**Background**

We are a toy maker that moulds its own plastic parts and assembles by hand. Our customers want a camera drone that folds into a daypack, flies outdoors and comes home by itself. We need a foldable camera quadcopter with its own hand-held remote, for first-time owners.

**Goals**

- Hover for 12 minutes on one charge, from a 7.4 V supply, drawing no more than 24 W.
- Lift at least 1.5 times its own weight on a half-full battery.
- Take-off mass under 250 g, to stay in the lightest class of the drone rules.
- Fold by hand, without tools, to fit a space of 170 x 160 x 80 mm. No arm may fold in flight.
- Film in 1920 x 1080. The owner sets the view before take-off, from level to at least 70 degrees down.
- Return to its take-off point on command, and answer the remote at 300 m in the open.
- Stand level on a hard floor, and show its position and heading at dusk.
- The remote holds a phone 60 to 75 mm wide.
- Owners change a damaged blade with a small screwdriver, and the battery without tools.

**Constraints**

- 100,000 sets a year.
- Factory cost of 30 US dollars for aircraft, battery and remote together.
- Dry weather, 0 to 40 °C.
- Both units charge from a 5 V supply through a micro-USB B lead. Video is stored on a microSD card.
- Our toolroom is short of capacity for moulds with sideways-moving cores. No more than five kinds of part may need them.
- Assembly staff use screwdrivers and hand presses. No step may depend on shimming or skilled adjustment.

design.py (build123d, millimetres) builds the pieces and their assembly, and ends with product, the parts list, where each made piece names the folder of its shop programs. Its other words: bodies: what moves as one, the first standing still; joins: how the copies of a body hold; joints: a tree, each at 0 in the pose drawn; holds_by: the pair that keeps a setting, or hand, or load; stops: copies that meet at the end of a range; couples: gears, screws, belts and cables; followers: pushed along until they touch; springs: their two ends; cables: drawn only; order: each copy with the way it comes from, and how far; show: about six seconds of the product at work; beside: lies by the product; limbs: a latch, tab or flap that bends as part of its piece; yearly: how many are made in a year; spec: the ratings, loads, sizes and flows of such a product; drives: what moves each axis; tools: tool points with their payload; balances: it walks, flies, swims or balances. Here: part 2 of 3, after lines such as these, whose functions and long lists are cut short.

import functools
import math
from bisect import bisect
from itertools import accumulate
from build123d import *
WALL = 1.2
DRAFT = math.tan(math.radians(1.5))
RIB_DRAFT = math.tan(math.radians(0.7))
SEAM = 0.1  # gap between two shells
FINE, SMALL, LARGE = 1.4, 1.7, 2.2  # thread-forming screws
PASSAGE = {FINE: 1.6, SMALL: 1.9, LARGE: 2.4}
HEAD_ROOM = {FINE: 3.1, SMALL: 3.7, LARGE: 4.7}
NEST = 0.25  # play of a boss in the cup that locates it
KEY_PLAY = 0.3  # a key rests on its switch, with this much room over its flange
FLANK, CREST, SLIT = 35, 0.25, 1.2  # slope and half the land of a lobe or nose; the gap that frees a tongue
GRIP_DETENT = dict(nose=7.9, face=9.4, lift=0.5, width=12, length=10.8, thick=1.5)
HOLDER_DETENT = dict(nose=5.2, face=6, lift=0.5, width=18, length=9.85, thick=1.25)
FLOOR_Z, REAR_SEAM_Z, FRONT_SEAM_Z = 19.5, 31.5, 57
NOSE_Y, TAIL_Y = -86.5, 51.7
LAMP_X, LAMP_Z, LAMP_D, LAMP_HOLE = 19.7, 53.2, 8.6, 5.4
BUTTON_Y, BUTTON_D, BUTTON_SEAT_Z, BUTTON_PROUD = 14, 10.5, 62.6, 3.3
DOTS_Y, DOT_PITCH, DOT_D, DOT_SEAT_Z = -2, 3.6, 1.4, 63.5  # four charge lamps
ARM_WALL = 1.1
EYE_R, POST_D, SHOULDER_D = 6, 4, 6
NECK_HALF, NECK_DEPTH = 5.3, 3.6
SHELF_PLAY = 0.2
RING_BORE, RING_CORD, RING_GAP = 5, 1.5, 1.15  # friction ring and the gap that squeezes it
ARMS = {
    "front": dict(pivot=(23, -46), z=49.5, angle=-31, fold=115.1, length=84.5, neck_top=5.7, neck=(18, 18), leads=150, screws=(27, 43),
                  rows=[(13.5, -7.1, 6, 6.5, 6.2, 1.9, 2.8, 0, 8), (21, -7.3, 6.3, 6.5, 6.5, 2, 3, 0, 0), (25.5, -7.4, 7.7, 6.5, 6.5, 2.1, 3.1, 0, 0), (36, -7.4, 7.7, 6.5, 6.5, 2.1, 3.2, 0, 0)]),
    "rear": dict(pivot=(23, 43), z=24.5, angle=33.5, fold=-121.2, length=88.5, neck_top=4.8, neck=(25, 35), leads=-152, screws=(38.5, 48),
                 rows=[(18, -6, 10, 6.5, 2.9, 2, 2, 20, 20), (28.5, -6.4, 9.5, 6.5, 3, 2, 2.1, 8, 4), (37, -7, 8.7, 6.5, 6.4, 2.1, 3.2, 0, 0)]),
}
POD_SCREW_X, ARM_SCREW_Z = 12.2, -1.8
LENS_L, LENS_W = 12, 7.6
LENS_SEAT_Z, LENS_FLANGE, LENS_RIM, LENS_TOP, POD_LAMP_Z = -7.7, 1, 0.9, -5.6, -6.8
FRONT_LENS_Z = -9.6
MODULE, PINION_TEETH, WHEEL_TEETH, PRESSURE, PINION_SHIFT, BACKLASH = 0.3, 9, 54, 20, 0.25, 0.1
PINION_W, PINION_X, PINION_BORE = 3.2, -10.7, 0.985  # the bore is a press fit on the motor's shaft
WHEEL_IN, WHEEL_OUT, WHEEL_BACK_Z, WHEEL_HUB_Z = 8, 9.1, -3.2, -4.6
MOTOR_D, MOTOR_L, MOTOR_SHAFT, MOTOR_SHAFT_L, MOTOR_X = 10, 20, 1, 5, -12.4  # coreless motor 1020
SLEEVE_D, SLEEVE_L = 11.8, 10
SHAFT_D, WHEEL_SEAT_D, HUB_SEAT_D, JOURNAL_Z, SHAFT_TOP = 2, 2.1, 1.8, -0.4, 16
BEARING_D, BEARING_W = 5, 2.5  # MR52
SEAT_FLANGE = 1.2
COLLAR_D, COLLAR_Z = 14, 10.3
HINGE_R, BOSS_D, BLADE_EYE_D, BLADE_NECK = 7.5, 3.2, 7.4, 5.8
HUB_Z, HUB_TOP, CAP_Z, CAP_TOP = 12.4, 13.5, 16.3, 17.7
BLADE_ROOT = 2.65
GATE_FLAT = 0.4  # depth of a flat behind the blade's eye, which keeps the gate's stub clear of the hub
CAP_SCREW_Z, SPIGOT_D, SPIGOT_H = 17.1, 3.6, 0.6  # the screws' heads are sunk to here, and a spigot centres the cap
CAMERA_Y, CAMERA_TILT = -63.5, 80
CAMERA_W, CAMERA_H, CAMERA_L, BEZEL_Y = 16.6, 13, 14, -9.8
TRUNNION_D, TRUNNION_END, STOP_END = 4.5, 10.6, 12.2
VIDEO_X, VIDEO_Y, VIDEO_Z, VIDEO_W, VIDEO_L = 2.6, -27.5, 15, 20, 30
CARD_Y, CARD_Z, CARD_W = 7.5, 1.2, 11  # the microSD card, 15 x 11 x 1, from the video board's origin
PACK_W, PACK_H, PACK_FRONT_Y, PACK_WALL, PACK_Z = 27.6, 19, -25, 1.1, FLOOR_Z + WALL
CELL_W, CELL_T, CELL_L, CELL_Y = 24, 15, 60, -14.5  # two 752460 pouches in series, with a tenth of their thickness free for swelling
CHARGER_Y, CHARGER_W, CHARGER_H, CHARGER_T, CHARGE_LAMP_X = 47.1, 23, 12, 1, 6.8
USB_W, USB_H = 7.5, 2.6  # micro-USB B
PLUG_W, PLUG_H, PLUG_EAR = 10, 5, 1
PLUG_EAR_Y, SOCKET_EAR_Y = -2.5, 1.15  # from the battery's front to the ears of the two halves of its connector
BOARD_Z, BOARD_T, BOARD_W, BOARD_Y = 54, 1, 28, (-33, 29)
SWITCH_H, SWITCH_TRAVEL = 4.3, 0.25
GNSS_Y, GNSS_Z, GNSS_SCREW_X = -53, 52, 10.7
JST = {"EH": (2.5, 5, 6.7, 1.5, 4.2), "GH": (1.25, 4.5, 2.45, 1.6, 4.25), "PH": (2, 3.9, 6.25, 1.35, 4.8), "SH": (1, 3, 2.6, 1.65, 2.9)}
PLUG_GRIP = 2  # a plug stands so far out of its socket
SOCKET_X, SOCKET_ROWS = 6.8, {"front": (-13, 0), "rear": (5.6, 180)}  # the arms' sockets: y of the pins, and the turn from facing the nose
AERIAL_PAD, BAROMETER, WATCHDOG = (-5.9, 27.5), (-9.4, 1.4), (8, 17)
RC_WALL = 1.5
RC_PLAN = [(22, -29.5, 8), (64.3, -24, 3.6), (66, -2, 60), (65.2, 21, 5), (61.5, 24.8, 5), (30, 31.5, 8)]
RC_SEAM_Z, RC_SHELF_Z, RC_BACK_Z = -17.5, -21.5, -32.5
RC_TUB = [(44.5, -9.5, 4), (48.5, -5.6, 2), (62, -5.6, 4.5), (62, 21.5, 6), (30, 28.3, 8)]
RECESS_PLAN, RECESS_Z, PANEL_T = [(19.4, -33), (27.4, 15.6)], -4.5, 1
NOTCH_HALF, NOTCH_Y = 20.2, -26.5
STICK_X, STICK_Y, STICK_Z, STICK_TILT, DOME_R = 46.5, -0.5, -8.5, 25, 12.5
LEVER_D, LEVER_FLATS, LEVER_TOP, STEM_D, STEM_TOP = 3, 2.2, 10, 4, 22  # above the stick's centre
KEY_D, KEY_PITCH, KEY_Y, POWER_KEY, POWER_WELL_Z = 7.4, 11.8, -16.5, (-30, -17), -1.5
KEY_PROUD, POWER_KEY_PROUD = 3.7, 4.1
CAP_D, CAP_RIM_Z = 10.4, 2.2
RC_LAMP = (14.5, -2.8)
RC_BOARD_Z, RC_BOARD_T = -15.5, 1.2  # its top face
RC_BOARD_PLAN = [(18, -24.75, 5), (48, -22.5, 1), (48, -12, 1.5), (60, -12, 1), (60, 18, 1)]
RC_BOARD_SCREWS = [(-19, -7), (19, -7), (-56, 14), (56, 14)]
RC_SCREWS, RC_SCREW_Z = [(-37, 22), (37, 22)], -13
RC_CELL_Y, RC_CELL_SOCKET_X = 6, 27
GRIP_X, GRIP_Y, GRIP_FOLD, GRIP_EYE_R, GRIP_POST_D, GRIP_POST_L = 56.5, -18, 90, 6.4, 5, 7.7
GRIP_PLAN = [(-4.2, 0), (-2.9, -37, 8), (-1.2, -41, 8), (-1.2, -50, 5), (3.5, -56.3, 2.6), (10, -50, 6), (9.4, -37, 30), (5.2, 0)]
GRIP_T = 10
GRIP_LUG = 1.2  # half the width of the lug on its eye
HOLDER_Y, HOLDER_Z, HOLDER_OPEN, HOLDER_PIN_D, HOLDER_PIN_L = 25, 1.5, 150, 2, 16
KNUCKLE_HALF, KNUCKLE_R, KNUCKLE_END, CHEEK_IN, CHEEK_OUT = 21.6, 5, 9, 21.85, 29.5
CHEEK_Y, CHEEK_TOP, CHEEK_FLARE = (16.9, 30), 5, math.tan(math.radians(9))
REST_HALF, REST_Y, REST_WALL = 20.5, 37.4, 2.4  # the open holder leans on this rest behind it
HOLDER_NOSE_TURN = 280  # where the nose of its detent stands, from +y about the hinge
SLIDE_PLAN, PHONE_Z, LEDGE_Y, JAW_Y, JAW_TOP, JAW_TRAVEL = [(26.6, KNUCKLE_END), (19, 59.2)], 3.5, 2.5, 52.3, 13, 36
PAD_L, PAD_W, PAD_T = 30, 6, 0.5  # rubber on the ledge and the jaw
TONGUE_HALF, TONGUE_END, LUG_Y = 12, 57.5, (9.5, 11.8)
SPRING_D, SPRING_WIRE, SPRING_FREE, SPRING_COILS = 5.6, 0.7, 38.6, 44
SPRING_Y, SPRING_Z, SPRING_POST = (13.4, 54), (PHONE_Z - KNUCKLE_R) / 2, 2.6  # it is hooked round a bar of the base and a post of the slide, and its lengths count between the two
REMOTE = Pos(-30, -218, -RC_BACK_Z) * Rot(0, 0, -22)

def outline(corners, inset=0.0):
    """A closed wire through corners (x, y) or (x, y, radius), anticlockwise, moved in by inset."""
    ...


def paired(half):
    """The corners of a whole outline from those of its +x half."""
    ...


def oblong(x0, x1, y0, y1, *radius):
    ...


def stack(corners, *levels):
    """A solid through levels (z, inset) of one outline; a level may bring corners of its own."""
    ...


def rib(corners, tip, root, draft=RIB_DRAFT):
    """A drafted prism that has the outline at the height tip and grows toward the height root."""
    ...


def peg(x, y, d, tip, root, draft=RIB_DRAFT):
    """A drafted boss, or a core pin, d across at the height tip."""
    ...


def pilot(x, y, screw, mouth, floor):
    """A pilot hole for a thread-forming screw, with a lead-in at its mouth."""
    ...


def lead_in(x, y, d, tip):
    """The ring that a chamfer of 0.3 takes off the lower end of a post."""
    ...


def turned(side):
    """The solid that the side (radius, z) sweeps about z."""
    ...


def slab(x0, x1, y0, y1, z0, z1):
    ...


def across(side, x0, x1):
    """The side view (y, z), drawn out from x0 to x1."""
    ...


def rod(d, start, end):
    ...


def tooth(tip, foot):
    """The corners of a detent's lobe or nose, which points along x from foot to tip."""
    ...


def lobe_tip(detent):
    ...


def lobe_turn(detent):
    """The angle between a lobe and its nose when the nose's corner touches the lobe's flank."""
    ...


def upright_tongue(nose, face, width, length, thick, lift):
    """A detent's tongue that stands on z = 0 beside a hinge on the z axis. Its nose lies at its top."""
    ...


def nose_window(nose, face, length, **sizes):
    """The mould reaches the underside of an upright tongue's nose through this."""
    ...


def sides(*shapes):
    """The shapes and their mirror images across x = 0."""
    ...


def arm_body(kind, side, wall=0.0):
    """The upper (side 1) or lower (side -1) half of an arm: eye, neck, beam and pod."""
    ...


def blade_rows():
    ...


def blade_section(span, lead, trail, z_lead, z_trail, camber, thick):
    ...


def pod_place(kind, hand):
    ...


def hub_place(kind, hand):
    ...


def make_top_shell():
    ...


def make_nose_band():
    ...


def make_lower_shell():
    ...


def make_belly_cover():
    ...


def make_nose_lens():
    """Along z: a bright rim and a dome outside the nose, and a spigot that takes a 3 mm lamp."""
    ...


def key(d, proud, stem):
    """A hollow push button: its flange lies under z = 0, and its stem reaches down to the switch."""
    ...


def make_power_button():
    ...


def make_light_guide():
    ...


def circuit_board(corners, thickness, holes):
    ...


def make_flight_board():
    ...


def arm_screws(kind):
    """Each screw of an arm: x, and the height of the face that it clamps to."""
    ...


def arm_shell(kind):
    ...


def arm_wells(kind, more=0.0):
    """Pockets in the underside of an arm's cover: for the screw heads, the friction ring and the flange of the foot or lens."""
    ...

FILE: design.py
def lens_outline(more=0.0):
    return oblong(-LENS_L / 2 - more, LENS_L / 2 + more, -LENS_W / 2 - more, LENS_W / 2 + more, 2.2 + more)


@functools.cache
def arm_cover(kind):
    arm = ARMS[kind]
    rotor, sleeve = arm["length"], arm["length"] + MOTOR_X - SLEEVE_L / 2
    with BuildPart() as inside:
        add([peg(0, 0, SHOULDER_D - 0.1, 0, -10), peg(0, 0, 2 * EYE_R, RING_GAP - NECK_DEPTH - SHELF_PLAY + 1, -10)])
        add([peg(x, 0, 4.9, 0, -10) for x, z in arm_screws(kind)])
        add(rib(oblong(sleeve - 0.5, sleeve + 0.5, -2.5, 2.5), -4, -10))  # saddle under the motor's sleeve
        add(rod(SLEEVE_D, (sleeve - 6, 0, 0), (sleeve + 6, 0, 0)), mode=Mode.SUBTRACT)
        rear_rim = rotor + MOTOR_X - MOTOR_L
        add(rib(oblong(rear_rim - 1.3, rear_rim - 0.15, -2, 2), -2.8, -10))  # keeps the motor from backing out of its seat
        add(rib(lens_outline(LENS_RIM + 1.1), LENS_SEAT_Z + 1.3, -10).moved(Pos(rotor)))
        add(arm_body(kind, -1, ARM_WALL / 2), mode=Mode.INTERSECT)
    with BuildPart() as cover:
        add(arm_body(kind, -1))
        add(arm_body(kind, -1, ARM_WALL), mode=Mode.SUBTRACT)
        add(inside.part)
        add([*arm_wells(kind), peg(0, 0, POST_D + 0.02, -5, 1)], mode=Mode.SUBTRACT)
        add([peg(x, 0, 3.1 + NEST, -0.55, 1) for x in arm["screws"]], mode=Mode.SUBTRACT)  # the arm's bosses nest here
        add([peg(x, 0, PASSAGE[FINE], -5, 1, 0) for x, z in arm_screws(kind)], mode=Mode.SUBTRACT)
        add(stack(lens_outline(0.06), (-10, 0), (-5, 0)).moved(Pos(rotor)), mode=Mode.SUBTRACT)
        with BuildSketch(Plane.XY.offset(-4.6)):  # the air that cools the motor leaves here
            with Locations((rear_rim + 6, 0)), GridLocations(0, 2.3, 1, 3):
                SlotOverall(9, 1.1)
        extrude(amount=-4, mode=Mode.SUBTRACT)
    return cover.part


def mirrored(shape):
    with BuildPart() as other_hand:
        add(shape)
        mirror(about=Plane.XZ, mode=Mode.REPLACE)
    return other_hand.part


def make_front_arm_left():
    return arm_shell("front")


def make_front_arm_right():
    return mirrored(arm_shell("front"))


def make_rear_arm_left():
    return arm_shell("rear")


def make_rear_arm_right():
    return mirrored(arm_shell("rear"))


def make_front_cover_left():
    return arm_cover("front")


def make_front_cover_right():
    return mirrored(arm_cover("front"))


def make_rear_cover_left():
    return arm_cover("rear")


def make_rear_cover_right():
    return mirrored(arm_cover("rear"))


def lens_taper(bottom):
    return 0.08 * (LENS_SEAT_Z - LENS_FLANGE - bottom)


def pod_lens(bottom):
    """A clear cup whose spigot goes up into the floor of a pod, until its flange bears on it. The lamp lies on two ribs."""
    taper, under = lens_taper(bottom), LENS_SEAT_Z - LENS_FLANGE
    with BuildPart() as lens:
        add(stack(lens_outline(), (bottom, taper + 0.6), (bottom + 0.7, taper), (under, 0), (LENS_TOP - 0.3, 0.03), (LENS_TOP, 0.25)))
        with BuildSketch(Plane.XY.offset(under)):
            add(Face(outline(lens_outline(LENS_RIM))))
        extrude(amount=LENS_FLANGE)
        add(stack(lens_outline(), (bottom + 1.2, taper + 1.1), (LENS_TOP + 0.5, 1.05)), mode=Mode.SUBTRACT)
        end = LENS_L / 2 - taper - 0.8
        add(sides(stack(None, (bottom + 1, 0, oblong(end - 0.9, end, -0.6, 0.6)), (POD_LAMP_Z, 0, oblong(max(end - 0.8, 4), LENS_L / 2 - 0.6, -0.5, 0.5)))))
    return lens.part


def make_foot():
    return pod_lens(-ARMS["rear"]["z"])


def make_arm_lens():
    return pod_lens(FRONT_LENS_Z)


def motor_bore():
    """The can is pressed in here, on six crush ribs, and the pinion passes through the end wall."""
    r, crest, mouth = MOTOR_D / 2 + 0.05, MOTOR_D / 2 - 0.045, MOTOR_X - SLEEVE_L
    side = [(0, mouth - 1), (r + 0.3, mouth - 1), (r + 0.3, mouth), (r, mouth + 0.6), (r, MOTOR_X), (2.05, MOTOR_X), (2.05, MOTOR_X + 1.3), (0, MOTOR_X + 1.3)]
    crush = across([(r + 0.2, mouth + 0.8), (r + 0.2, MOTOR_X), (crest, MOTOR_X), (crest, mouth + 1.6), (r + 0.03, mouth + 0.8)], -0.4, 0.4)
    return (turned(side) - [crush.moved(Rot(0, 0, turn)) for turn in range(30, 360, 60)]).moved(Rot(0, 90, 0))


def seat_hollow(more=0.0):
    """The ring between the collar and the tower, cored from below."""
    return peg(0, 0, COLLAR_D - 2.5 + 2 * more, COLLAR_Z - 1.1 + more, -1)


def make_motor_seat():
    seat_d = BEARING_D - 0.04
    with BuildPart() as seat:
        with BuildSketch():
            Circle(8.4)
            SlotCenterToCenter(2 * POD_SCREW_X, 4)
            with Locations((-9, 0)):
                Rectangle(6, 8.6)
            with Locations((-13.5, 0)):
                Rectangle(3, 9, mode=Mode.SUBTRACT)
        extrude(amount=SEAT_FLANGE)
        add(turned([(0, 0), (COLLAR_D / 2, 0), (COLLAR_D / 2 - 0.12, COLLAR_Z - 0.7), (COLLAR_D / 2 - 0.8, COLLAR_Z), (0, COLLAR_Z)]))
        add(seat_hollow(), mode=Mode.SUBTRACT)
        add(peg(0, 0, BEARING_D + 2.2, 0, COLLAR_Z - 0.5))
        add(rod(SLEEVE_D, (MOTOR_X - SLEEVE_L, 0, 0), (MOTOR_X + 1.1, 0, 0)))
        add([rib(oblong(MOTOR_X + 0.5, -5.6, y - 0.5, y + 0.5), 2.6, 0.5) for y in (-3.3, 3.3)])
        add([motor_bore(), slab(MOTOR_X + 1.1, -COLLAR_D / 2 - 0.02, -2.3, 2.3, -1, 3)], mode=Mode.SUBTRACT)
        # a seat for an MR52 bearing at each end of the tower
        lower = [(0, -1), (seat_d / 2 + 0.25, -1), (seat_d / 2 + 0.25, 0), (seat_d / 2, 0.3), (seat_d / 2, BEARING_W), (2.1, BEARING_W), (2.05, COLLAR_Z / 2)]
        add(turned([*lower, *((r, COLLAR_Z - z) for r, z in lower[-2::-1])]), mode=Mode.SUBTRACT)
        with Locations((POD_SCREW_X, 0)):
            Hole(PASSAGE[FINE] / 2)
    return seat.part


def pinion_half_angle(radius):
    """Half the angle that a tooth of the pinion takes at this radius."""
    involute = lambda a: math.tan(a) - a
    pitch_r, pressure = MODULE * PINION_TEETH / 2, math.radians(PRESSURE)
    at_pitch = MODULE * (math.pi / 4 + PINION_SHIFT * math.tan(pressure)) / pitch_r
    return at_pitch + involute(pressure) - involute(math.acos(min(pitch_r * math.cos(pressure) / radius, 1)))


def pinion_radii():
    """Root, base circle and tip."""
    half = PINION_TEETH / 2
    return MODULE * (half - 1.25 + PINION_SHIFT), MODULE * half * math.cos(math.radians(PRESSURE)), MODULE * (half + 1 + PINION_SHIFT)


def make_pinion():
    root, base, tip = pinion_radii()
    flank = [(r * math.cos(pinion_half_angle(r)), r * math.sin(pinion_half_angle(r))) for r in (base, (base + tip) / 2, tip)]
    foot = (root * 0.9, root * 0.9 * flank[0][1] / flank[0][0])
    with BuildSketch() as tooth:
        with BuildLine():
            Line(foot, flank[0])
            ThreePointArc(*flank)
            mirror(about=Plane.XZ)
            Line(foot, (foot[0], -foot[1]))
            Line(flank[2], (flank[2][0], -flank[2][1]))
        make_face()
    with BuildPart() as pinion:
        with BuildSketch():
            Circle(root)
            with PolarLocations(0, PINION_TEETH):
                add(tooth.sketch)
            Circle(PINION_BORE / 2, mode=Mode.SUBTRACT)
        extrude(amount=PINION_W)
    return pinion.part


def wheel_levels():
    """Heights of the crown wheel's tooth roots and tips."""
    root, base, tip = pinion_radii()
    return -tip - 0.12, -root - 0.13


def crown_tooth():
    """At each radius the tooth is that of the rack which meshes with the pinion there."""
    (z_root, z_tip), base, sections = wheel_levels(), pinion_radii()[1], []
    for r in (WHEEL_IN, (WHEEL_IN + WHEEL_OUT) / 2, WHEEL_OUT):
        rolling = r * PINION_TEETH / WHEEL_TEETH
        slope = math.tan(math.acos(base / rolling))
        half = math.pi * r / WHEEL_TEETH - rolling * pinion_half_angle(rolling) - BACKLASH / 2
        wide = lambda z: min(half - (z + rolling) * slope, math.pi * r / WHEEL_TEETH - 0.06)
        top = min(z_tip, (half - 0.05) / slope - rolling)
        sections.append(Wire.make_polygon([(r, -wide(z_root), z_root - 0.1), (r, wide(z_root), z_root - 0.1), (r, wide(z_root), z_root), (r, wide(top), top), (r, -wide(top), top), (r, -wide(z_root), z_root)]))
    return Solid.make_loft(sections, ruled=True)


def make_crown_wheel():
    z_root, web, bore = wheel_levels()[0], WHEEL_BACK_Z + 0.9, WHEEL_SEAT_D / 2 - 0.03
    with BuildPart() as wheel:
        with BuildSketch(Plane.XZ):
            Polygon((bore, WHEEL_HUB_Z), (1.9, WHEEL_HUB_Z), (2, WHEEL_BACK_Z), (WHEEL_OUT + 0.05, WHEEL_BACK_Z), (WHEEL_OUT + 0.05, z_root), (WHEEL_IN - 0.1, z_root), (WHEEL_IN - 0.3, web),
                    (2, web), (1.9, -0.5), (1.45, 0), (bore + 0.1, 0), (bore, -0.3), align=None)
        revolve(axis=Axis.Z)
        with PolarLocations(0, WHEEL_TEETH, start_angle=180 / WHEEL_TEETH):
            add(crown_tooth())
        with PolarLocations(4.9, 6):
            Hole(1.3)
    return wheel.part


def shaft_profile(stock=0.0):
    """Head, seat of the wheel, journal, and seat of the hub. Both seats are knurled, and the journal is ground to k5 from the stock left on it."""
    head, wheel, r, seat = WHEEL_HUB_Z - 0.7, WHEEL_SEAT_D / 2, SHAFT_D / 2 + stock, HUB_SEAT_D / 2
    return [(0, head), (1.3, head), (1.5, head + 0.2), (1.5, WHEEL_HUB_Z), (wheel, WHEEL_HUB_Z), (wheel, JOURNAL_Z), (r, JOURNAL_Z), (r, COLLAR_Z + 0.1), (seat, COLLAR_Z + 0.4),
            (seat, SHAFT_TOP - 0.3), (seat - 0.2, SHAFT_TOP), (0, SHAFT_TOP)]


def make_rotor_shaft():
    with BuildPart() as shaft:
        with BuildSketch(Plane.XZ):
            Polygon(*shaft_profile(), align=None)
        revolve(axis=Axis.Z)
    return shaft.part


def hub_outline():
    with BuildSketch() as plate:
        SlotCenterToCenter(2 * HINGE_R, BLADE_EYE_D + 0.4)
        Circle(4.8)
    return plate.sketch


def make_hub():
    bore, stop = HUB_SEAT_D / 2 - 0.03, HINGE_R - BLADE_NECK / 2 - 0.02
    with BuildPart() as hub:
        with BuildSketch(Plane.XY.offset(HUB_Z)):
            add(hub_outline())
        extrude(amount=HUB_TOP - HUB_Z)
        with BuildSketch(Plane.XY.offset(HUB_TOP)):  # its corners stop the folded blades
            Rectangle(2 * stop, 7)
            with GridLocations(2 * HINGE_R, 0, 2, 1):
                Circle(BLADE_EYE_D / 2 + 0.25, mode=Mode.SUBTRACT)
            with GridLocations(0, 6.6, 1, 2):
                RectangleRounded(4.6, 2.6, 0.8, mode=Mode.SUBTRACT)
        extrude(amount=CAP_Z - HUB_TOP)
        add(turned([(0, COLLAR_Z + 0.05), (1.45, COLLAR_Z + 0.05), (1.6, COLLAR_Z + 0.5), (2.9, COLLAR_Z + 0.6), (3.2, HUB_Z + 0.2), (0, HUB_Z + 0.2)]))
        add(peg(0, 0, SPIGOT_D, CAP_Z + SPIGOT_H, CAP_Z - 0.2))
        add(turned([(0, COLLAR_Z), (bore + 0.2, COLLAR_Z), (bore, COLLAR_Z + 0.5), (bore, CAP_Z + 1), (0, CAP_Z + 1)]), mode=Mode.SUBTRACT)
        r = BOSS_D / 2
        with GridLocations(2 * HINGE_R, 0, 2, 1):  # the screws draw the cap down on these bosses, so the blades stay free
            add(turned([(0, HUB_TOP - 0.2), (r, HUB_TOP - 0.2), (r, CAP_Z - 0.2), (r - 0.2, CAP_Z), (0, CAP_Z)]))
            add(pilot(0, 0, FINE, CAP_Z, HUB_Z - 0.1), mode=Mode.SUBTRACT)
    return hub.part


def make_hub_cap():
    with BuildPart() as cap:
        with BuildSketch(Plane.XY.offset(CAP_Z)):
            add(hub_outline())
        extrude(amount=CAP_TOP - CAP_Z)
        chamfer(cap.edges().group_by(Axis.Z)[-1], 0.4)
        with Locations((0, 0, CAP_TOP + 0.3)):
            Cone(3, 1.9, 0.6)
        add(peg(0, 0, SPIGOT_D + NEST, CAP_Z + SPIGOT_H + 0.1, CAP_Z - 1), mode=Mode.SUBTRACT)
        with Locations((-HINGE_R, 0, CAP_TOP), (HINGE_R, 0, CAP_TOP)):
            CounterBoreHole(PASSAGE[FINE] / 2, HEAD_ROOM[FINE] / 2, CAP_TOP - CAP_SCREW_Z)
    return cap.part


@functools.cache
def make_blade_ccw():
    with BuildPart() as blade:
        with BuildSketch():
            Circle(BLADE_EYE_D / 2)
            with Locations((2.8, 0)):
                Rectangle(5.6, BLADE_NECK)
            split(bisect_by=Plane.YZ.offset(GATE_FLAT - BLADE_EYE_D / 2))
        extrude(amount=BLADE_ROOT / 2, both=True)
        add(Solid.make_loft([blade_section(*row) for row in blade_rows()]))
        Hole(BOSS_D / 2 + 0.1)
    return blade.part


def make_blade_cw():
    return mirrored(make_blade_ccw())


# ======== Remote

def rc_notch(wall=0.0):
    """The lower edge is set back where the jaw of the shut holder reaches round it."""
    corners = oblong(-NOTCH_HALF, NOTCH_HALF, -45, NOTCH_Y)
    return stack(corners, (RC_BACK_Z, -wall - 0.4), (RC_SEAM_Z, -wall), (8, -wall - 0.65))


def holder_trough(wall=0.0):
    """The holder's ledge swings in here. The sill behind it stops the open holder."""
    lean = math.radians(180 - HOLDER_OPEN)
    sill = lambda y: (y, HOLDER_Z - KNUCKLE_R / math.cos(lean) + (y - HOLDER_Y) * math.tan(lean) - 0.02)
    side = outline([(13.4, -12), (28.5, -12), sill(28.8), sill(42), (42, 12), (12.9, 12)], -wall)
    run = Solid.extrude(Face(Plane.YZ.offset(-30) * side), (60, 0, 0))
    return run & stack(oblong(-CHEEK_IN, CHEEK_IN, 0, 60), (-20, -wall + (20 + HOLDER_Z) * RIB_DRAFT), (20, -wall - (20 - HOLDER_Z) * RIB_DRAFT))


def rest_plan():
    return oblong(-REST_HALF, REST_HALF, 22, REST_Y, 2.5)


def tongue_well(wall=0.0):
    """The middle of the holder's rest is open, for the tongue of its detent."""
    half = HOLDER_DETENT["width"] / 2 + SLIT
    return stack(oblong(-half, half, 20, REST_Y - REST_WALL - 0.3), (-12 - wall, -wall), (8, -wall - 20 * RIB_DRAFT))


def holder_tongue_z():
    """The underside and the top of that tongue."""
    top = HOLDER_Z - HOLDER_DETENT["face"]
    return top - HOLDER_DETENT["thick"], top


def tongue_window():
    """The mould reaches the underside of that tongue through this."""
    half, root = HOLDER_DETENT["width"] / 2 + 0.1, REST_Y - REST_WALL - 0.15
    return rib(oblong(-half, half, root - HOLDER_DETENT["length"] - 0.1, root), holder_tongue_z()[0], RC_SEAM_Z - 1)


def holder_tooth(corners, turn, half):
    """A lobe or nose that runs along the holder's hinge, at this angle from +y."""
    return across(corners, -half, half).moved(Rot(turn, 0, 0))


def holder_cheek(wall=0.0):
    """It carries a pin of the holder. Its back is rounded over the hinge, and its outer side runs on from the edge of the recess."""
    (front, rear), flare = CHEEK_Y, lambda y: CHEEK_OUT + (y - HOLDER_Y) * CHEEK_FLARE
    plan = [(CHEEK_IN - 2, front - 1), (flare(front - 1), front - 1), (flare(rear + 1), rear + 1), (CHEEK_IN - 2, rear + 1)]
    side = outline([(front - 0.12, -4), (rear + 0.12, -4), (rear - 0.12, CHEEK_TOP, 3.8), (front + 0.12, CHEEK_TOP, 5)], wall)
    return Solid.extrude(Face(Plane.YZ * side), (40, 0, 0)) & stack(plan, (-5, wall - 0.15), (CHEEK_TOP + 1, wall + 0.1))


@functools.cache
def rc_front_body(wall=0.0):
    with BuildPart() as body:
        add(stack(paired(RC_PLAN), (RC_SEAM_Z + SEAM - wall, wall * (1 - DRAFT)), (-3.4 - wall * 0.25, wall + 0.5), (-1.1 - wall * 0.7, wall * 0.8 + 1.3), (-wall, wall * 0.3 + 2.9)))
        add(sides(holder_cheek(wall)))
        add(stack(rest_plan(), (RC_SEAM_Z + SEAM - wall, wall * (1 - DRAFT)), (-0.4 - wall / 2, wall + 0.3), (1.5 - wall, wall * 0.6 + 2.2)))
        add([stack(paired(RECESS_PLAN), (RECESS_Z - wall, -wall * 0.75), (0.3, -wall - 1.3)), holder_trough(wall), tongue_well(wall), rc_notch(wall),
             peg(*POWER_KEY, KEY_D + 2.4 + 2 * wall, POWER_WELL_Z - wall, 1, 0.15)], mode=Mode.SUBTRACT)
    return body.part


def key_places():
    """The three keys of the panel and the power key: x, y and the height of the face that holds each."""
    return [*((k * KEY_PITCH, KEY_Y, RECESS_Z - RC_WALL) for k in (-1, 0, 1)), (*POWER_KEY, POWER_WELL_Z - RC_WALL)]


def charge_port(side):
    """Half of the mouth for the micro-USB B socket."""
    tip, root = (RC_BOARD_Z - RC_BOARD_T + 0.3, RC_SEAM_Z - 1) if side > 0 else (RC_SHELF_Z + RC_WALL, RC_SEAM_Z + 1)
    return rib(oblong(-4.3, 4.3, NOTCH_Y - 3, NOTCH_Y + RC_WALL + 0.4), tip, root)


def holder_pin_holes():
    return sides(rod(HOLDER_PIN_D - 0.03, (CHEEK_IN - 0.3, HOLDER_Y, HOLDER_Z), (CHEEK_OUT + 1, HOLDER_Y, HOLDER_Z)))


def make_remote_front():
    case_screws = [*RC_SCREWS, (-GRIP_X, GRIP_Y), (GRIP_X, GRIP_Y)]
    feet = [RC_SCREW_Z + RC_WALL] * 2 + [RC_SHELF_Z + RC_WALL] * 2
    with BuildPart() as shell:
        add(rc_front_body())
        add(rc_front_body(RC_WALL), mode=Mode.SUBTRACT)
        with Locations((-STICK_X, STICK_Y), (STICK_X, STICK_Y)):  # a raised ring round each stick
            add(turned([(0, -0.5), (14.7, -0.5), (14.7, 0), (13.3, 1.3), (0, 1.3)]))
            add(turned([(0, -2), (11.5, -2), (10.8, -1), (10.8, -0.5), (12.2, 1.3), (12.2, 2), (0, 2)]), mode=Mode.SUBTRACT)
        add(sides(peg(19.9, -24.7, 1.8, HOLDER_Z - PHONE_Z - 0.42, RECESS_Z - 0.5)))  # the shut holder lies on these
        add(sides(rib(oblong(CHEEK_IN + 0.6, CHEEK_OUT - 0.8, HOLDER_Y - 2.1, HOLDER_Y + 2.1), HOLDER_Z - 2.6, 3.9)))  # each hinge pin bears on its whole length
        half, root = HOLDER_DETENT["width"] / 2, REST_Y - REST_WALL - 0.15
        end, (under, top) = root - HOLDER_DETENT["length"], holder_tongue_z()
        add(slab(-half, half, end, root + 0.5, under, top))
        ramp = holder_tooth(tooth(HOLDER_DETENT["nose"], HOLDER_DETENT["face"] + 0.6), HOLDER_NOSE_TURN, half - 1).moved(Pos(0, HOLDER_Y, HOLDER_Z))
        add(ramp & slab(-half, half, end, root, under, HOLDER_Z))  # the nose ends with its tongue, clear of the shut holder's ledge
        add(tongue_window(), mode=Mode.SUBTRACT)
        add([peg(x, y, 4.4, z, -1.2) for (x, y), z in zip(case_screws, feet)])
        add([pilot(x, y, LARGE, z, z + 9.5) for (x, y), z in zip(case_screws, feet)], mode=Mode.SUBTRACT)
        for x, y in RC_BOARD_SCREWS:
            roof = RECESS_Z - RC_WALL if abs(x) < NOTCH_HALF else -RC_WALL
            add(peg(x, y, 3.7, RC_BOARD_Z, roof + 0.3))
            add(pilot(x, y, SMALL, RC_BOARD_Z, RC_BOARD_Z + 7), mode=Mode.SUBTRACT)
        add([peg(x, y, KEY_D + 0.3, z - 0.5, z + RC_WALL + 0.5, 0) for x, y, z in key_places()], mode=Mode.SUBTRACT)
        add([peg(*RC_LAMP, 1.6, RECESS_Z - 3, RECESS_Z + 1, 0), charge_port(1), *holder_pin_holes()], mode=Mode.SUBTRACT)
    return shell.part


@functools.cache
def rc_back_body(wall=0.0):
    with BuildPart() as body:
        add([stack(plan, (RC_SHELF_Z + wall, wall * 0.6 + 1), (RC_SHELF_Z + 1 + wall * 0.6, wall + 0.1), (RC_SEAM_Z + wall, wall * (1 - DRAFT))) for plan in (paired(RC_PLAN), rest_plan())])
        add(stack(paired(RC_TUB), (RC_BACK_Z + wall, wall * 0.4 + 3), (RC_BACK_Z + 2.4 + wall * 0.4, wall + 0.6), (RC_SHELF_Z + 0.5 + wall, wall)))
        add(rc_notch(wall), mode=Mode.SUBTRACT)
    return body.part


def rc_screw_wells(more=0.0):
    return [peg(x, y, HEAD_ROOM[LARGE] + 2 * more, RC_SCREW_Z + more, RC_BACK_Z - 1) for x, y in RC_SCREWS]


def grip_detent_place():
    """Under the shelf at the right grip's pivot, with x toward the tub and z backward."""
    return Pos(GRIP_X, GRIP_Y, RC_SHELF_Z) * Rot(0, 0, 90) * Rot(180, 0, 0)


def grip_windows():
    return sides(nose_window(**GRIP_DETENT).moved(grip_detent_place()))


def grip_lug_turn():
    return Rot(0, 0, 90 + lobe_turn(GRIP_DETENT))


def make_remote_back():
    with BuildPart() as shell:
        add(rc_back_body())
        add(rc_back_body(RC_WALL), mode=Mode.SUBTRACT)
        add([peg(x, y, 7, RC_SCREW_Z + RC_WALL + 0.8, RC_BACK_Z + 1.2) for x, y in RC_SCREWS])
        add([*rc_screw_wells(), *(peg(x, y, 4.4 + NEST, RC_SCREW_Z + RC_WALL, 0) for x, y in RC_SCREWS), charge_port(-1)], mode=Mode.SUBTRACT)
        add(sides(peg(GRIP_X, GRIP_Y, GRIP_POST_D - 0.2, RC_SHELF_Z - GRIP_POST_L, RC_SHELF_Z + 0.3)))
        stop = rib(oblong(GRIP_EYE_R + 0.3, GRIP_EYE_R + 1.8, GRIP_LUG + 0.08, GRIP_LUG + 6), RC_SHELF_Z - 4, RC_SHELF_Z + 0.3)
        add(sides(stop.moved(Pos(GRIP_X, GRIP_Y) * grip_lug_turn())))  # stops the open grip
        add(sides(*(part.moved(grip_detent_place()) for part in upright_tongue(**GRIP_DETENT))))  # holds it against that stop
        add(grip_windows(), mode=Mode.SUBTRACT)
        add(sides(rib(oblong(GRIP_X - 18, GRIP_X - 16, GRIP_Y + 6.25, RC_TUB[0][1] + 0.9), RC_SHELF_Z - 7, RC_SHELF_Z + 0.3)))  # stops the folded grip
        add(rib(oblong(-17.4, 19, RC_CELL_Y - 11.7, RC_CELL_Y + 11.7, 2), RC_BACK_Z + 4, RC_BACK_Z + 1))  # a fence round the cell
        add(rib(oblong(-16.3, 17.9, RC_CELL_Y - 10.6, RC_CELL_Y + 10.6, 0.9), RC_BACK_Z + RC_WALL, RC_BACK_Z + 5), mode=Mode.SUBTRACT)
        add([peg(x, y, PASSAGE[LARGE], RC_SCREW_Z - 1, 0, 0) for x, y in RC_SCREWS], mode=Mode.SUBTRACT)
        add(sides(peg(GRIP_X, GRIP_Y, PASSAGE[LARGE], RC_SHELF_Z + 2, RC_BACK_Z), lead_in(GRIP_X, GRIP_Y, GRIP_POST_D - 0.2, RC_SHELF_Z - GRIP_POST_L)), mode=Mode.SUBTRACT)
    return shell.part

def make_centre_panel():
    (x0, y0), (x1, y1) = RECESS_PLAN
    half = lambda y: (x0 + (x1 - x0) * (y - y0) / (y1 - y0) - 0.1, y, 0.5)
    with BuildPart() as panel:
        with BuildSketch(Plane.XY.offset(RECESS_Z)):
            add(Face(outline(paired([half(-23.3), half(13)]))))
            with Locations((0, KEY_Y)), GridLocations(KEY_PITCH, 0, 3, 1):
                Circle(KEY_D / 2 + 0.2, mode=Mode.SUBTRACT)
            with Locations(RC_LAMP):
                Circle(0.7, mode=Mode.SUBTRACT)
        extrude(amount=PANEL_T)
    return panel.part


def make_panel_key():
    seat = key_places()[0][2]
    return key(KEY_D, KEY_PROUD, seat - KEY_PLAY - RC_BOARD_Z - SWITCH_H)


def make_power_key():
    seat = key_places()[-1][2]
    return key(KEY_D, POWER_KEY_PROUD, seat - KEY_PLAY - RC_BOARD_Z - SWITCH_H)


def lever_section(more=0.0):
    with BuildSketch() as section:
        Circle(LEVER_D / 2 + more)
        Rectangle(LEVER_D + 1, LEVER_FLATS + 2 * more, mode=Mode.INTERSECT)
    return section.sketch


def make_stick_dome():
    """About the stick's centre: a dome that hides the module, and the stem for the cap."""
    on = lambda radius, angle: (radius * math.sin(math.radians(angle)), radius * math.cos(math.radians(angle)))
    inner, socket = DOME_R - 1.1, LEVER_TOP - 3.5
    with BuildPart() as dome:
        with BuildSketch(Plane.XZ):
            with BuildLine():
                RadiusArc(on(DOME_R, 80), on(DOME_R, 12), -DOME_R)
                Polyline(on(DOME_R, 12), (STEM_D / 2 + 0.4, STEM_TOP - 4.5), (STEM_D / 2, STEM_TOP - 4.5), (STEM_D / 2, STEM_TOP - 1.3), (STEM_D / 2 - 0.3, STEM_TOP - 1), (0, STEM_TOP - 1),
                         (0, socket), (2.6, socket), on(inner, 13.7))
                RadiusArc(on(inner, 13.7), on(inner, 79), inner)
                Line(on(inner, 79), on(DOME_R, 80))
            make_face()
        revolve(axis=Axis.Z)
        with BuildSketch(Plane.XY.offset(STEM_TOP - 4.5)):  # a straight knurl holds the cap
            with PolarLocations(STEM_D / 2, 8):
                Rectangle(0.4, 0.5)
        extrude(amount=4, mode=Mode.SUBTRACT)
        with BuildSketch(Plane.XY.offset(socket)):  # pressed on the flats of the module's lever
            add(lever_section(-0.02))
        extrude(amount=LEVER_TOP - socket, mode=Mode.SUBTRACT)
        add(peg(0, 0, 1.5, STEM_TOP - 2.5, LEVER_TOP - 1), mode=Mode.SUBTRACT)
    return dome.part


def make_stick_cap():
    bore = STEM_D / 2 - 0.04
    with BuildPart() as cap:
        with BuildSketch(Plane.XZ):
            Polygon((bore + 0.2, 0), (3.1, 0), (3.3, 1.3), (CAP_D / 2, CAP_RIM_Z), (CAP_D / 2, 4.5), (4.2, 4.5), (bore, 3.6), (bore, 0.3), align=None)
        revolve(axis=Axis.Z)
        with BuildSketch(Plane.XY.offset(3.2)):  # twelve notches give the thumb a hold
            with PolarLocations(4.9, 12):
                Rectangle(2.4, 1)
        extrude(amount=2, mode=Mode.SUBTRACT)
    return cap.part


def grip_body(wall=0.0):
    """From its front face at z = 0 backward."""
    return stack(GRIP_PLAN, (-GRIP_T - wall, wall * (1 - DRAFT)), (-3.2 - wall * 0.3, wall + 0.2), (-1 - wall * 0.75, wall * 0.8 + 1), (-wall, wall * 0.3 + 2.1))


def grip_scoop(wall=0.0):
    return stack(oblong(-8, 2.4, -62, -38.8, 1.5), (-4.2 - wall, -wall * 0.8), (1, -wall - 1.6))


def grip_room(wall):
    return (grip_body(wall) & rib(oblong(-20, 20, -70, -GRIP_EYE_R - wall + 1), 0, -GRIP_T - 3)) - grip_scoop(wall)


@functools.cache
def make_grip_right():
    washer_z = SHELF_PLAY - GRIP_POST_L + 0.02
    with BuildPart() as grip:
        add(grip_body())
        add(peg(0, 0, 2 * GRIP_EYE_R - 0.3, 0, -GRIP_T, DRAFT / 2))
        add(stack([(-6.2, -3), (-6.2, -17), (-5, -32, 3), (-2, -36), (-1.5, -3)], (-GRIP_T, -0.05), (-5.5, 0.01)))  # the low flange on its inner side
        tip = lobe_tip(GRIP_DETENT)
        point = tooth(tip, tip - (GRIP_LUG - CREST) * math.tan(math.radians(FLANK)))
        add(stack([(5, -GRIP_LUG), *point, (5, GRIP_LUG)], (-GRIP_T, 0), (0, 0.1)).moved(grip_lug_turn()))  # lies between the stop and the detent when open
        add([grip_scoop(), grip_room(1.3)], mode=Mode.SUBTRACT)
        add([peg(0, 0, RING_BORE + 2 * RING_CORD + 0.3, SHELF_PLAY - RING_GAP, 1), peg(0, 0, 7.4, washer_z, -GRIP_T - 1), peg(0, 0, GRIP_POST_D - 0.1, -GRIP_T, 0)], mode=Mode.SUBTRACT)
    return grip.part


def make_grip_left():
    with BuildPart() as grip:
        add(make_grip_right())
        mirror(about=Plane.YZ, mode=Mode.REPLACE)
    return grip.part


def knuckle_bores():
    return sides(rod(HOLDER_PIN_D + 0.15, (CHEEK_OUT - HOLDER_PIN_L - 0.5, 0, 0), (KNUCKLE_HALF + 1, 0, 0)))


def knuckle_pockets():
    return [rib(oblong(hand * x - 3.3, hand * x + 3.3, y, KNUCKLE_END - 1.5, 0.8), PHONE_Z - 1.6, -KNUCKLE_R - 1) for x, y in ((0, -1.2), (8, -2.6), (16.4, 2.7)) for hand in {1, -1 if x else 1}]


def make_holder_base():
    """About its hinge: y runs toward the jaw, and the phone lies on the +z side."""
    r = KNUCKLE_R
    side = [(-r, -r, r - 0.1), (KNUCKLE_END - 0.1, -r), (KNUCKLE_END, 0), (KNUCKLE_END - 0.05, PHONE_Z), (LEDGE_Y, PHONE_Z), (LEDGE_Y - 0.12, 12, 0.6), (0.4, 12, 0.6), (0.2, r), (-r, r, r - 0.1)]
    with BuildPart() as base:
        add(across(side, -22, 22))
        add(stack(oblong(-KNUCKLE_HALF, KNUCKLE_HALF, -10, 20), (-6, 6 * RIB_DRAFT), (0, 0), (13, 13 * RIB_DRAFT)), mode=Mode.INTERSECT)
        add(stack(oblong(-TONGUE_HALF, TONGUE_HALF, KNUCKLE_END - 1, TONGUE_END), (-r + 1.35, 0.05), (0, 0), (PHONE_Z - 1.35, 0.03)))
        window = lambda x0, x1, y0, y1: stack(oblong(x0, x1, y0 - 0.03, y1 + 0.03), (-r, -0.06), (0, 0), (r, -0.06))
        add([window(-3.1, 3.1, KNUCKLE_END + 0.2, SPRING_Y[0] - SPRING_POST), window(-3.1, 3.1, SPRING_Y[0] + 0.03, TONGUE_END + 1)], mode=Mode.SUBTRACT)  # for the spring
        add([slab(-3.1, 3.1, KNUCKLE_END + 0.5, SPRING_Y[0] + 1, *z) for z in ((-r, SPRING_Z - SPRING_POST / 2), (SPRING_Z + SPRING_POST / 2, r))], mode=Mode.SUBTRACT)  # leaves the bar for its hook
        add(sides(window(5.2, 9.8, LUG_Y[0], LUG_Y[1] + JAW_TRAVEL), window(5.2, 9.8, LUG_Y[1] + JAW_TRAVEL + 2, TONGUE_END - 1.4)), mode=Mode.SUBTRACT)  # for the stops, and to core out the end
        lobe, off = tooth(lobe_tip(HOLDER_DETENT), r - 0.4), lobe_turn(HOLDER_DETENT)  # one holds it open, and one shut
        add([holder_tooth(lobe, HOLDER_NOSE_TURN - turn, 4.5) for turn in (180 - HOLDER_OPEN + off, 180 - off)])
        add([*knuckle_pockets(), *knuckle_bores()], mode=Mode.SUBTRACT)
    return base.part


def slide_body(wall=0.0):
    corners = paired([(*SLIDE_PLAN[0], 1), (*SLIDE_PLAN[1], 1.6)])
    edge = [(-KNUCKLE_R + wall, 0.9 + wall / 2), (-KNUCKLE_R + 0.8 + wall / 2, wall + 0.2)] if wall < WALL else [(-KNUCKLE_R + wall, wall + 0.2)]
    return stack(corners, *edge, (PHONE_Z + 0.4 + wall, wall + 0.05))


def slide_mouths():
    """The tongue enters at the lower end, a square window lies on each side of the knuckle, and the jaw's plate lies over the whole length on the phone's side."""
    return [rib(oblong(-TONGUE_HALF - 0.15, TONGUE_HALF + 0.15, 0, KNUCKLE_END + 2), -KNUCKLE_R + WALL, 8),
            *sides(rib(oblong(KNUCKLE_HALF - 0.4, SLIDE_PLAN[0][0] - 2, 0, KNUCKLE_END + 2), -KNUCKLE_R + WALL, 8)),
            rib(paired([(SLIDE_PLAN[0][0] - 0.3, 2), (SLIDE_PLAN[1][0] - 2.1, 65)]), PHONE_Z - WALL, 8)]


def make_holder_slide():
    floor, top = -KNUCKLE_R + WALL, PHONE_Z - WALL
    with BuildPart() as slide:
        add(slide_body())
        add([slide_body(WALL), *slide_mouths()], mode=Mode.SUBTRACT)
        add(sides(rib(oblong(TONGUE_HALF + 0.25, TONGUE_HALF + 1.25, KNUCKLE_END + 0.5, TONGUE_END + 1), top, floor - 0.3)))
        add(sides(rib(oblong(5.6, 9.4, LUG_Y[0] + 0.04, LUG_Y[1] - 0.04), top, floor - 0.3)))
        post = SPRING_Y[1] + SPRING_POST / 2
        add(peg(0, post, SPRING_POST - 0.1, top, floor - 0.3))
        add(rib(oblong(-WALL / 2, WALL / 2, post, SLIDE_PLAN[1][1] - WALL + 0.2), SPRING_Z - SPRING_WIRE / 2, floor - 0.3))  # ties the post to the end wall, and the spring's hook lies on it
    return slide.part


def jaw_body(wall=0.0):
    y1 = SLIDE_PLAN[1][1]
    plan = lambda rear: [(-17.6, JAW_Y), (17.6, JAW_Y), (17.4, rear), (-17.4, rear)]
    return stack(None, (PHONE_Z - WALL - wall, wall, plan(y1)), (PHONE_Z + 2, wall + 0.05, plan(y1)), (JAW_TOP - wall, wall + 0.15, plan(y1 - 2.2)))


def make_holder_jaw():
    (x0, y0), (x1, y1) = SLIDE_PLAN
    with BuildPart() as jaw:
        with BuildSketch(Plane.XY.offset(PHONE_Z - WALL)):
            Polygon(*paired([(x0 - 1.4, y0 + 0.1), (x1 - 1.4, y1)]), align=None)
        extrude(amount=WALL)
        add(sides(rib(oblong(KNUCKLE_HALF - 0.4, x0 + 2, 0, y0 + 5), PHONE_Z - WALL - 0.2, PHONE_Z + 1, DRAFT)), mode=Mode.SUBTRACT)  # square notches over the slide's windows
        add(jaw_body())
        add(jaw_body(WALL), mode=Mode.SUBTRACT)
        add(peg(0, y1 - 3.4, 1.2, JAW_TOP - 0.3, JAW_TOP + 1, 0.2), mode=Mode.SUBTRACT)  # a dimple marks the phone's middle
    return jaw.part


def spring_length():
    return SPRING_Y[1] - SPRING_Y[0]


def make_holder_spring():
    with BuildPart() as spring:
        with BuildSketch():
            Circle(SPRING_D / 2)
            Circle(SPRING_D / 2 - SPRING_WIRE, mode=Mode.SUBTRACT)
        extrude(amount=spring_length())
    return spring.part


def make_radio_board():
    return circuit_board(paired(RC_BOARD_PLAN), RC_BOARD_T, RC_BOARD_SCREWS)


# ======== Bought parts

def make_screw(d, length):
    """A pan-head thread-forming screw with a cross recess."""
    head, high = 0.95 * d, 0.83 * d
    with BuildPart() as screw:
        with BuildSketch(Plane.XZ):
            Polygon((0, -length), (0.1 * d, -length), (d / 2, 0.8 * d - length), (d / 2, 0), (head, 0), (head, 0.55 * high), (0.7 * head, high), (0, high), align=None)
        revolve(axis=Axis.Z)
        with BuildSketch(Plane.XY.offset(high)):
            Rectangle(1.05 * d, 0.25 * d)
            Rectangle(0.25 * d, 1.05 * d)
        extrude(amount=-0.6 * high, mode=Mode.SUBTRACT)
    return screw.part


def make_ring(bore, cord):
    with BuildPart() as ring:
        Torus((bore + cord) / 2, cord / 2)
    return ring.part


def make_sleeve(bore, outside, length):
    with BuildPart() as sleeve:
        with BuildSketch():
            Circle(outside / 2)
            Circle(bore / 2, mode=Mode.SUBTRACT)
        extrude(amount=length)
    return sleeve.part


def make_phone_pad():
    with BuildPart() as pad:
        with BuildSketch(Plane.XZ):
            RectangleRounded(PAD_L, PAD_W, 1)
        extrude(amount=PAD_T / 2, both=True)
    return pad.part


def make_holder_pin():
    """Its grooved half grips in the cheek, and the holder turns on its plain half."""
    with BuildPart() as pin:
        Cylinder(HOLDER_PIN_D / 2, HOLDER_PIN_L, align=(Align.CENTER, Align.CENTER, Align.MIN))
        chamfer(pin.edges().filter_by(GeomType.CIRCLE), 0.2)
        with BuildSketch(), PolarLocations(HOLDER_PIN_D / 2, 3):
            Circle(0.15)
        extrude(amount=CHEEK_OUT - CHEEK_IN, mode=Mode.SUBTRACT)
    return pin.part


def make_motor_can():
    with BuildPart() as can:
        with Locations((0, 0, -MOTOR_L / 2)):
            Cylinder(MOTOR_D / 2, MOTOR_L)
        fillet(can.edges().group_by(Axis.Z)[-1], 0.4)
        with Locations((0, 0, 0.2)):
            Cylinder(1.75, 0.6)
        with Locations((0, 0, -MOTOR_L)):
            Cylinder(MOTOR_D / 2 - 0.5, 0.8, mode=Mode.SUBTRACT)  # the rear cap lies inside the rim
        with Locations((0, 0, 0.5)):
            Hole(MOTOR_SHAFT / 2 + 0.03, MOTOR_L - 1.5)
    return can.part


def make_motor_shaft():
    with BuildPart() as shaft:
        with Locations((0, 0, MOTOR_SHAFT_L)):
            Cylinder(MOTOR_SHAFT / 2, MOTOR_SHAFT_L + MOTOR_L - 3, align=(Align.CENTER, Align.CENTER, Align.MAX))
        chamfer(shaft.edges().group_by(Axis.Z)[-1], 0.1)
    return shaft.part


def make_nose_lamp():
    with BuildPart() as lamp:
        add([peg(0, 0, 3.8, 0, 1, 0), peg(0, 0, 3, 1, 3.66, 0), *sides(slab(1, 1.5, -0.25, 0.25, -4, 0))])
        with Locations((0, 0, 3.66)):
            Sphere(1.5)
    return lamp.part


def make_pod_lamp():
    with BuildPart() as lamp:
        add([slab(-4.7, 4.7, -1.9, 1.9, 0, 0.6), slab(-1.75, 1.75, -1.4, 1.4, -0.8, 0)])
    return lamp.part


def make_switch_body():
    with BuildPart() as body:
        add([slab(-3, 3, -3, 3, 0, 3.1), slab(-2.85, 2.85, -2.85, 2.85, 3.1, 3.5)])
        with Locations((0, 0, 0.15)), GridLocations(7.4, 4.5, 2, 2):
            Box(1.6, 0.7, 0.3)
        add(peg(0, 0, 3.7, 2.7 - SWITCH_TRAVEL, 4, 0), mode=Mode.SUBTRACT)
    return body.part


def make_switch_plunger():
    with BuildPart() as plunger:
        add(peg(0, 0, 3.5, 2.7, SWITCH_H, 0))
        chamfer(plunger.edges().group_by(Axis.Z)[-1], 0.15)
    return plunger.part


def jst_sizes(family, ways):
    """Half the width, the y of the mouth and of the back, the height, and the y to which the plug goes in."""
    pitch, beyond, ahead, behind, high = JST[family]
    return ((ways - 1) * pitch + beyond) / 2, -ahead, behind, high, 0.62 * (ahead + behind) - ahead


def make_socket(family, ways):
    """A JST socket for side entry. It hangs under z = 0 with its mouth toward -y."""
    half, mouth, back, high, seat = jst_sizes(family, ways)
    with BuildPart() as socket:
        add(slab(-half, half, mouth, back, -high, 0))
        add([slab(1 - half, half - 1, mouth - 1, seat, 0.6 - high, -0.6), slab(-1.1, 1.1, mouth - 1, seat, -high - 1, 1 - high)], mode=Mode.SUBTRACT)  # the slot takes the plug's key
    return socket.part


def make_plug(family, ways):
    half, mouth, back, high, seat = jst_sizes(family, ways)
    end = mouth - PLUG_GRIP
    with BuildPart() as plug:
        add([slab(0.98 - half, half - 0.98, end, seat, 0.6 - high, -0.6), slab(-1, 1, end, seat - 0.6, -high, 1 - high), slab(0.6 - half, half - 0.6, end, end + 0.75, 0.6 - high, -0.6)])
    return plug.part


def connector_ears(y):
    return slab(-PLUG_W / 2 - PLUG_EAR, PLUG_W / 2 + PLUG_EAR, y, y + PLUG_EAR, -PLUG_H / 2, PLUG_H / 2)


def make_pack_socket():
    """A two-pole blade socket; its face lies on y = 0, and a funnel leads to each contact."""
    contact = oblong(2.1, 2.7, -1.55, 1.55)
    with BuildPart() as socket:
        add([slab(-PLUG_W / 2, PLUG_W / 2, 0, 6, -PLUG_H / 2, PLUG_H / 2), connector_ears(SOCKET_EAR_Y)])
        add(sides(stack(contact, (-5, 0), (-0.9, 0), (0, -0.55)).moved(Rot(90, 0, 0))), mode=Mode.SUBTRACT)
    return socket.part


def make_pack_plug():
    with BuildPart() as plug:
        add([slab(-PLUG_W / 2, PLUG_W / 2, -6, -0.2, -PLUG_H / 2, PLUG_H / 2), connector_ears(PLUG_EAR_Y)])
        add(sides(stack(oblong(2.1, 2.7, -1.5, 1.5), (-4.5, 0.2), (-3.8, 0), (0.5, 0)).moved(Rot(90, 0, 0))))
    return plug.part


def make_pack_charger():
    """It stands on z = 0, with its micro-USB B socket pointing down."""
    with BuildPart() as charger:
        add(slab(-CHARGER_W / 2, CHARGER_W / 2, 0, CHARGER_T, 0, CHARGER_H))
        # socket, coil, chip and lamp
        add([slab(x0, x1, CHARGER_T, CHARGER_T + high, z0, z1) for x0, x1, high, z0, z1 in (
            (-USB_W / 2, USB_W / 2, USB_H, -PACK_WALL, 4.4), (-8, -4, 2, 6, 10), (0, 4, 0.9, 6, 10), (CHARGE_LAMP_X - 0.8, CHARGE_LAMP_X + 0.8, 0.8, 0.6, 1.4))])
        add(slab(0.3 - USB_W / 2, USB_W / 2 - 0.3, CHARGER_T + 0.35, CHARGER_T + USB_H - 0.35, -2, 2.6), mode=Mode.SUBTRACT)
    return charger.part


def pouch(width, length, thick, layers=1):
    """Pouch cells from y = 0 on, with their protection board under tape at the front."""
    with BuildPart() as cell:
        for k in range(layers):
            add(Solid.extrude(Face(Plane.XZ * outline(oblong(-width / 2, width / 2, k * thick / layers - 0.05 * k, (k + 1) * thick / layers, 1.6))), (0, length, 0)))
        add(slab(-width / 2 + 1.5, width / 2 - 1.5, -4, 0, 1, 4.6))
    return cell.part


def make_flight_cell():
    return pouch(CELL_W, CELL_L, CELL_T, 2)


def make_remote_cell():
    return pouch(20, 27.5, 6)


def make_satellite_module():
    with BuildPart() as module:
        with BuildSketch():
            RectangleRounded(26, 18, 2)
            with GridLocations(2 * GNSS_SCREW_X, 0, 2, 1):
                Circle(1, mode=Mode.SUBTRACT)
        extrude(amount=1)
        add([stack(oblong(-7.5, 7.5, -7.5, 7.5, 1), (1, 0), (5, 0)), slab(-6, 6, -7, 3, -2.2, 0), slab(-11.5, -5.5, 5, 9, -2.4, 0)])  # patch aerial, shield, socket
    return module.part


def make_barometer_foam():
    """Keeps draught and light off the barometer."""
    with BuildPart() as foam:
        Box(4, 4, 3, align=(Align.CENTER, Align.CENTER, Align.MIN))
        Box(2.9, 2.9, 2.6, mode=Mode.SUBTRACT)
    return foam.part


def make_watchdog():
    """A chip in an SOT-23-5 case, which stops the motors if the controller's program hangs."""
    with BuildPart() as chip:
        add(slab(-1.45, 1.45, -0.8, 0.8, 0, 1.1))
        add([slab(x - 0.2, x + 0.2, y, y + 1.4, 0, 0.15) for x, y in ((-0.95, -1.4), (0, -1.4), (0.95, -1.4), (-0.95, 0), (0.95, 0))])
    return chip.part


def make_video_board():
    with BuildPart() as board:
        add(stack(oblong(-VIDEO_W / 2, VIDEO_W / 2, -VIDEO_L / 2, VIDEO_L / 2, 1), (0, 0), (0.8, 0)))
        # microSD socket, processor, Wi-Fi chip, and the sockets for the flex and the cable
        edge = VIDEO_W / 2
        add([slab(edge - 14.5, edge, CARD_Y - 7, CARD_Y + 7, 0.8, 2.6), slab(-8.5, -0.5, -8.5, -0.5, 0.8, 1.8), slab(2.5, 7.5, -6.5, -1.5, 0.8, 1.7),
             slab(-4 - VIDEO_X, 4 - VIDEO_X, -15, -13.2, 0.8, 1.8), slab(-3, 3, -12.9, -10, 0.8, 3.2)])
        add(slab(edge - 13.7, edge, CARD_Y - CARD_W / 2 - 0.1, CARD_Y + CARD_W / 2 + 0.1, CARD_Z - 0.05, CARD_Z + 1.05), mode=Mode.SUBTRACT)
    return board.part


def make_lens_module():
    """M7 lens in its holder, on the sensor's board; it looks along -y."""
    with BuildPart() as module:
        add([slab(-4.25, 4.25, 0.75, 5.75, -4.25, 4.25), rod(7, (0, BEZEL_Y + 0.4, 0), (0, 0.75, 0))])
        add(turned([(0, -1), (2.8, -1), (2.8, 0), (1.4, 0.7), (0, 0.4)]).moved(Pos(0, BEZEL_Y + 0.4) * Rot(-90, 0, 0)), mode=Mode.SUBTRACT)
    return module.part


def make_stick_module():
    """About the stick's centre: the frame, with a potentiometer on two sides."""
    foot = RC_BOARD_Z - STICK_Z
    with BuildPart() as frame:
        add([slab(-6.5, 6.5, -6.5, 6.5, foot, 3), slab(6.5, 9.2, -4.4, 4.4, foot, 2.2), slab(-4.4, 4.4, 6.5, 9.2, foot, 2.2)])
        add([slab(-4.6, 4.6, -5.5, 5.5, -4, 4), rod(2.08, (-6.2, 0, 0), (6.2, 0, 0))], mode=Mode.SUBTRACT)
    return frame.part


def make_stick_yoke():
    with BuildPart() as yoke:
        add([slab(-4.5, 4.5, -3.2, 3.2, -1.4, 1.4), rod(2, (-6, 0, 0), (6, 0, 0))])
        add([slab(-3.3, 3.3, -LEVER_FLATS / 2 - 0.05, LEVER_FLATS / 2 + 0.05, -2, 2), rod(1.58, (0, -4, 0), (0, 4, 0))], mode=Mode.SUBTRACT)
    return yoke.part


def make_stick_lever():
    with BuildPart() as lever:
        with BuildSketch(Plane.XY.offset(-2)):
            add(lever_section())
        extrude(amount=LEVER_TOP + 2)
        add(rod(1.5, (0, -3.1, 0), (0, 3.1, 0)))
    return lever.part


# ======== Places

PODS = [(kind, hand) for kind in ARMS for hand in (1, -1)]  # front left, front right, rear left, rear right
POD_NAMES = [f"{kind} {'left' if hand > 0 else 'right'}" for kind, hand in PODS]
UPSIDE = Rot(180, 0, 0)  # a screw that is driven from below
HOLDER = REMOTE * Pos(0, HOLDER_Y, HOLDER_Z) * Rot(180 - HOLDER_OPEN, 0, 0)
CAMERA = Pos(0, CAMERA_Y, FLOOR_Z)
SOCKETS = [Pos(hand * SOCKET_X, SOCKET_ROWS[kind][0], BOARD_Z) * Rot(0, 0, SOCKET_ROWS[kind][1]) for kind, hand in PODS]
CELL_SOCKET = REMOTE * Pos(RC_CELL_SOCKET_X, RC_CELL_Y, RC_BOARD_Z - RC_BOARD_T) * Rot(0, 0, 90)


def socket_pin(row, hand, k):
    """The x of pin k + 1 of an arm's socket under the flight board."""
    return hand * SOCKET_X + (k - 1.5) * JST["EH"][0] * math.cos(math.radians(SOCKET_ROWS[row][1]))


def plug_end(family):
    """From a socket's origin to where the leads leave its plug: ahead, and down."""
    return JST[family][2] + PLUG_GRIP, JST[family][4] / 2


def spin(kind, hand):
    """1 for a rotor that turns anticlockwise seen from above."""
    return hand if kind == "rear" else -hand


def motor_place(kind, hand, x=MOTOR_X):
    return pod_place(kind, hand) * Pos(x) * Rot(0, 90, 0)


def blade_place(kind, hand, turn):
    return hub_place(kind, hand) * Rot(0, 0, turn) * Pos(HINGE_R, 0, (HUB_TOP + CAP_Z) / 2)


def lamp_place(hand):
    return Pos(hand * LAMP_X, NOSE_Y, LAMP_Z) * Rot(90, 0, 0)


def stick_place(hand):
    return REMOTE * Pos(hand * STICK_X, STICK_Y, STICK_Z)


def grip_place(hand):
    return REMOTE * Pos(hand * GRIP_X, GRIP_Y, RC_SHELF_Z - SHELF_PLAY)


def switch_places():
    return [Pos(0, BUTTON_Y, BOARD_Z + BOARD_T) * Rot(0, 0, 90), *(REMOTE * Pos(x, y, RC_BOARD_Z) for x, y, z in key_places())]


if __name__ == "__main__":
    screw_4, screw_6 = make_screw(FINE, 4), make_screw(FINE, 6)
    board_screw, body_screw = make_screw(SMALL, 5), make_screw(SMALL, 8)
    case_screw, grip_screw = make_screw(LARGE, 8), make_screw(LARGE, 16)
    seat, wheel, shaft, pinion, can, motor_shaft = make_motor_seat(), make_crown_wheel(), make_rotor_shaft(), make_pinion(), make_motor_can(), make_motor_shaft()
    inner_ring, outer_ring = make_sleeve(SHAFT_D, 2.9, BEARING_W), make_sleeve(3.1, BEARING_D, BEARING_W)
    hub, hub_cap, blade_cw, blade_ccw = make_hub(), make_hub_cap(), make_blade_cw(), make_blade_ccw()
    foot, arm_lens, pod_lamp, nose_lens, nose_lamp = make_foot(), make_arm_lens(), make_pod_lamp(), make_nose_lens(), make_nose_lamp()
    pivot_ring, camera_ring = make_ring(RING_BORE, RING_CORD), make_ring(TRUNNION_D, 1.2)
    socket, plug = make_socket("EH", 4), make_plug("EH", 4)
    switch, plunger = make_switch_body(), make_switch_plunger()
    module, yoke, lever, dome, stick_cap, panel_key = make_stick_module(), make_stick_yoke(), make_stick_lever(), make_stick_dome(), make_stick_cap(), make_panel_key()
    washer, holder_pin, phone_pad = make_sleeve(3.2, 7, 0.5), make_holder_pin(), make_phone_pad()
    assembly = Compound(children=[
        Location() * make_top_shell(),  # Top shell-1
        Location() * make_lower_shell(),  # Lower shell-1
        Location() * make_belly_cover(),  # Belly cover-1
        Location() * make_nose_band(),  # Nose band-1
        *[lamp_place(hand) * nose_lens for hand in (1, -1)],  # Nose lens
        *[lamp_place(hand) * Pos(0, 0, -3.9) * nose_lamp for hand in (1, -1)],  # Nose lamp
        Pos(0, BUTTON_Y, BUTTON_SEAT_Z - KEY_PLAY) * make_power_button(),  # Power button-1
        Pos(0, DOTS_Y, DOT_SEAT_Z) * make_light_guide(),  # Light guide-1
        Pos(0, 0, BOARD_Z) * make_flight_board(),  # Flight board-1
        Pos(*BAROMETER, BOARD_Z + BOARD_T) * make_barometer_foam(),  # Barometer foam-1
        Pos(*WATCHDOG, BOARD_Z + BOARD_T) * make_watchdog(),  # Watchdog-1
        *[place * socket for place in SOCKETS],  # Socket
        *[place * plug for place in SOCKETS],  # Plug
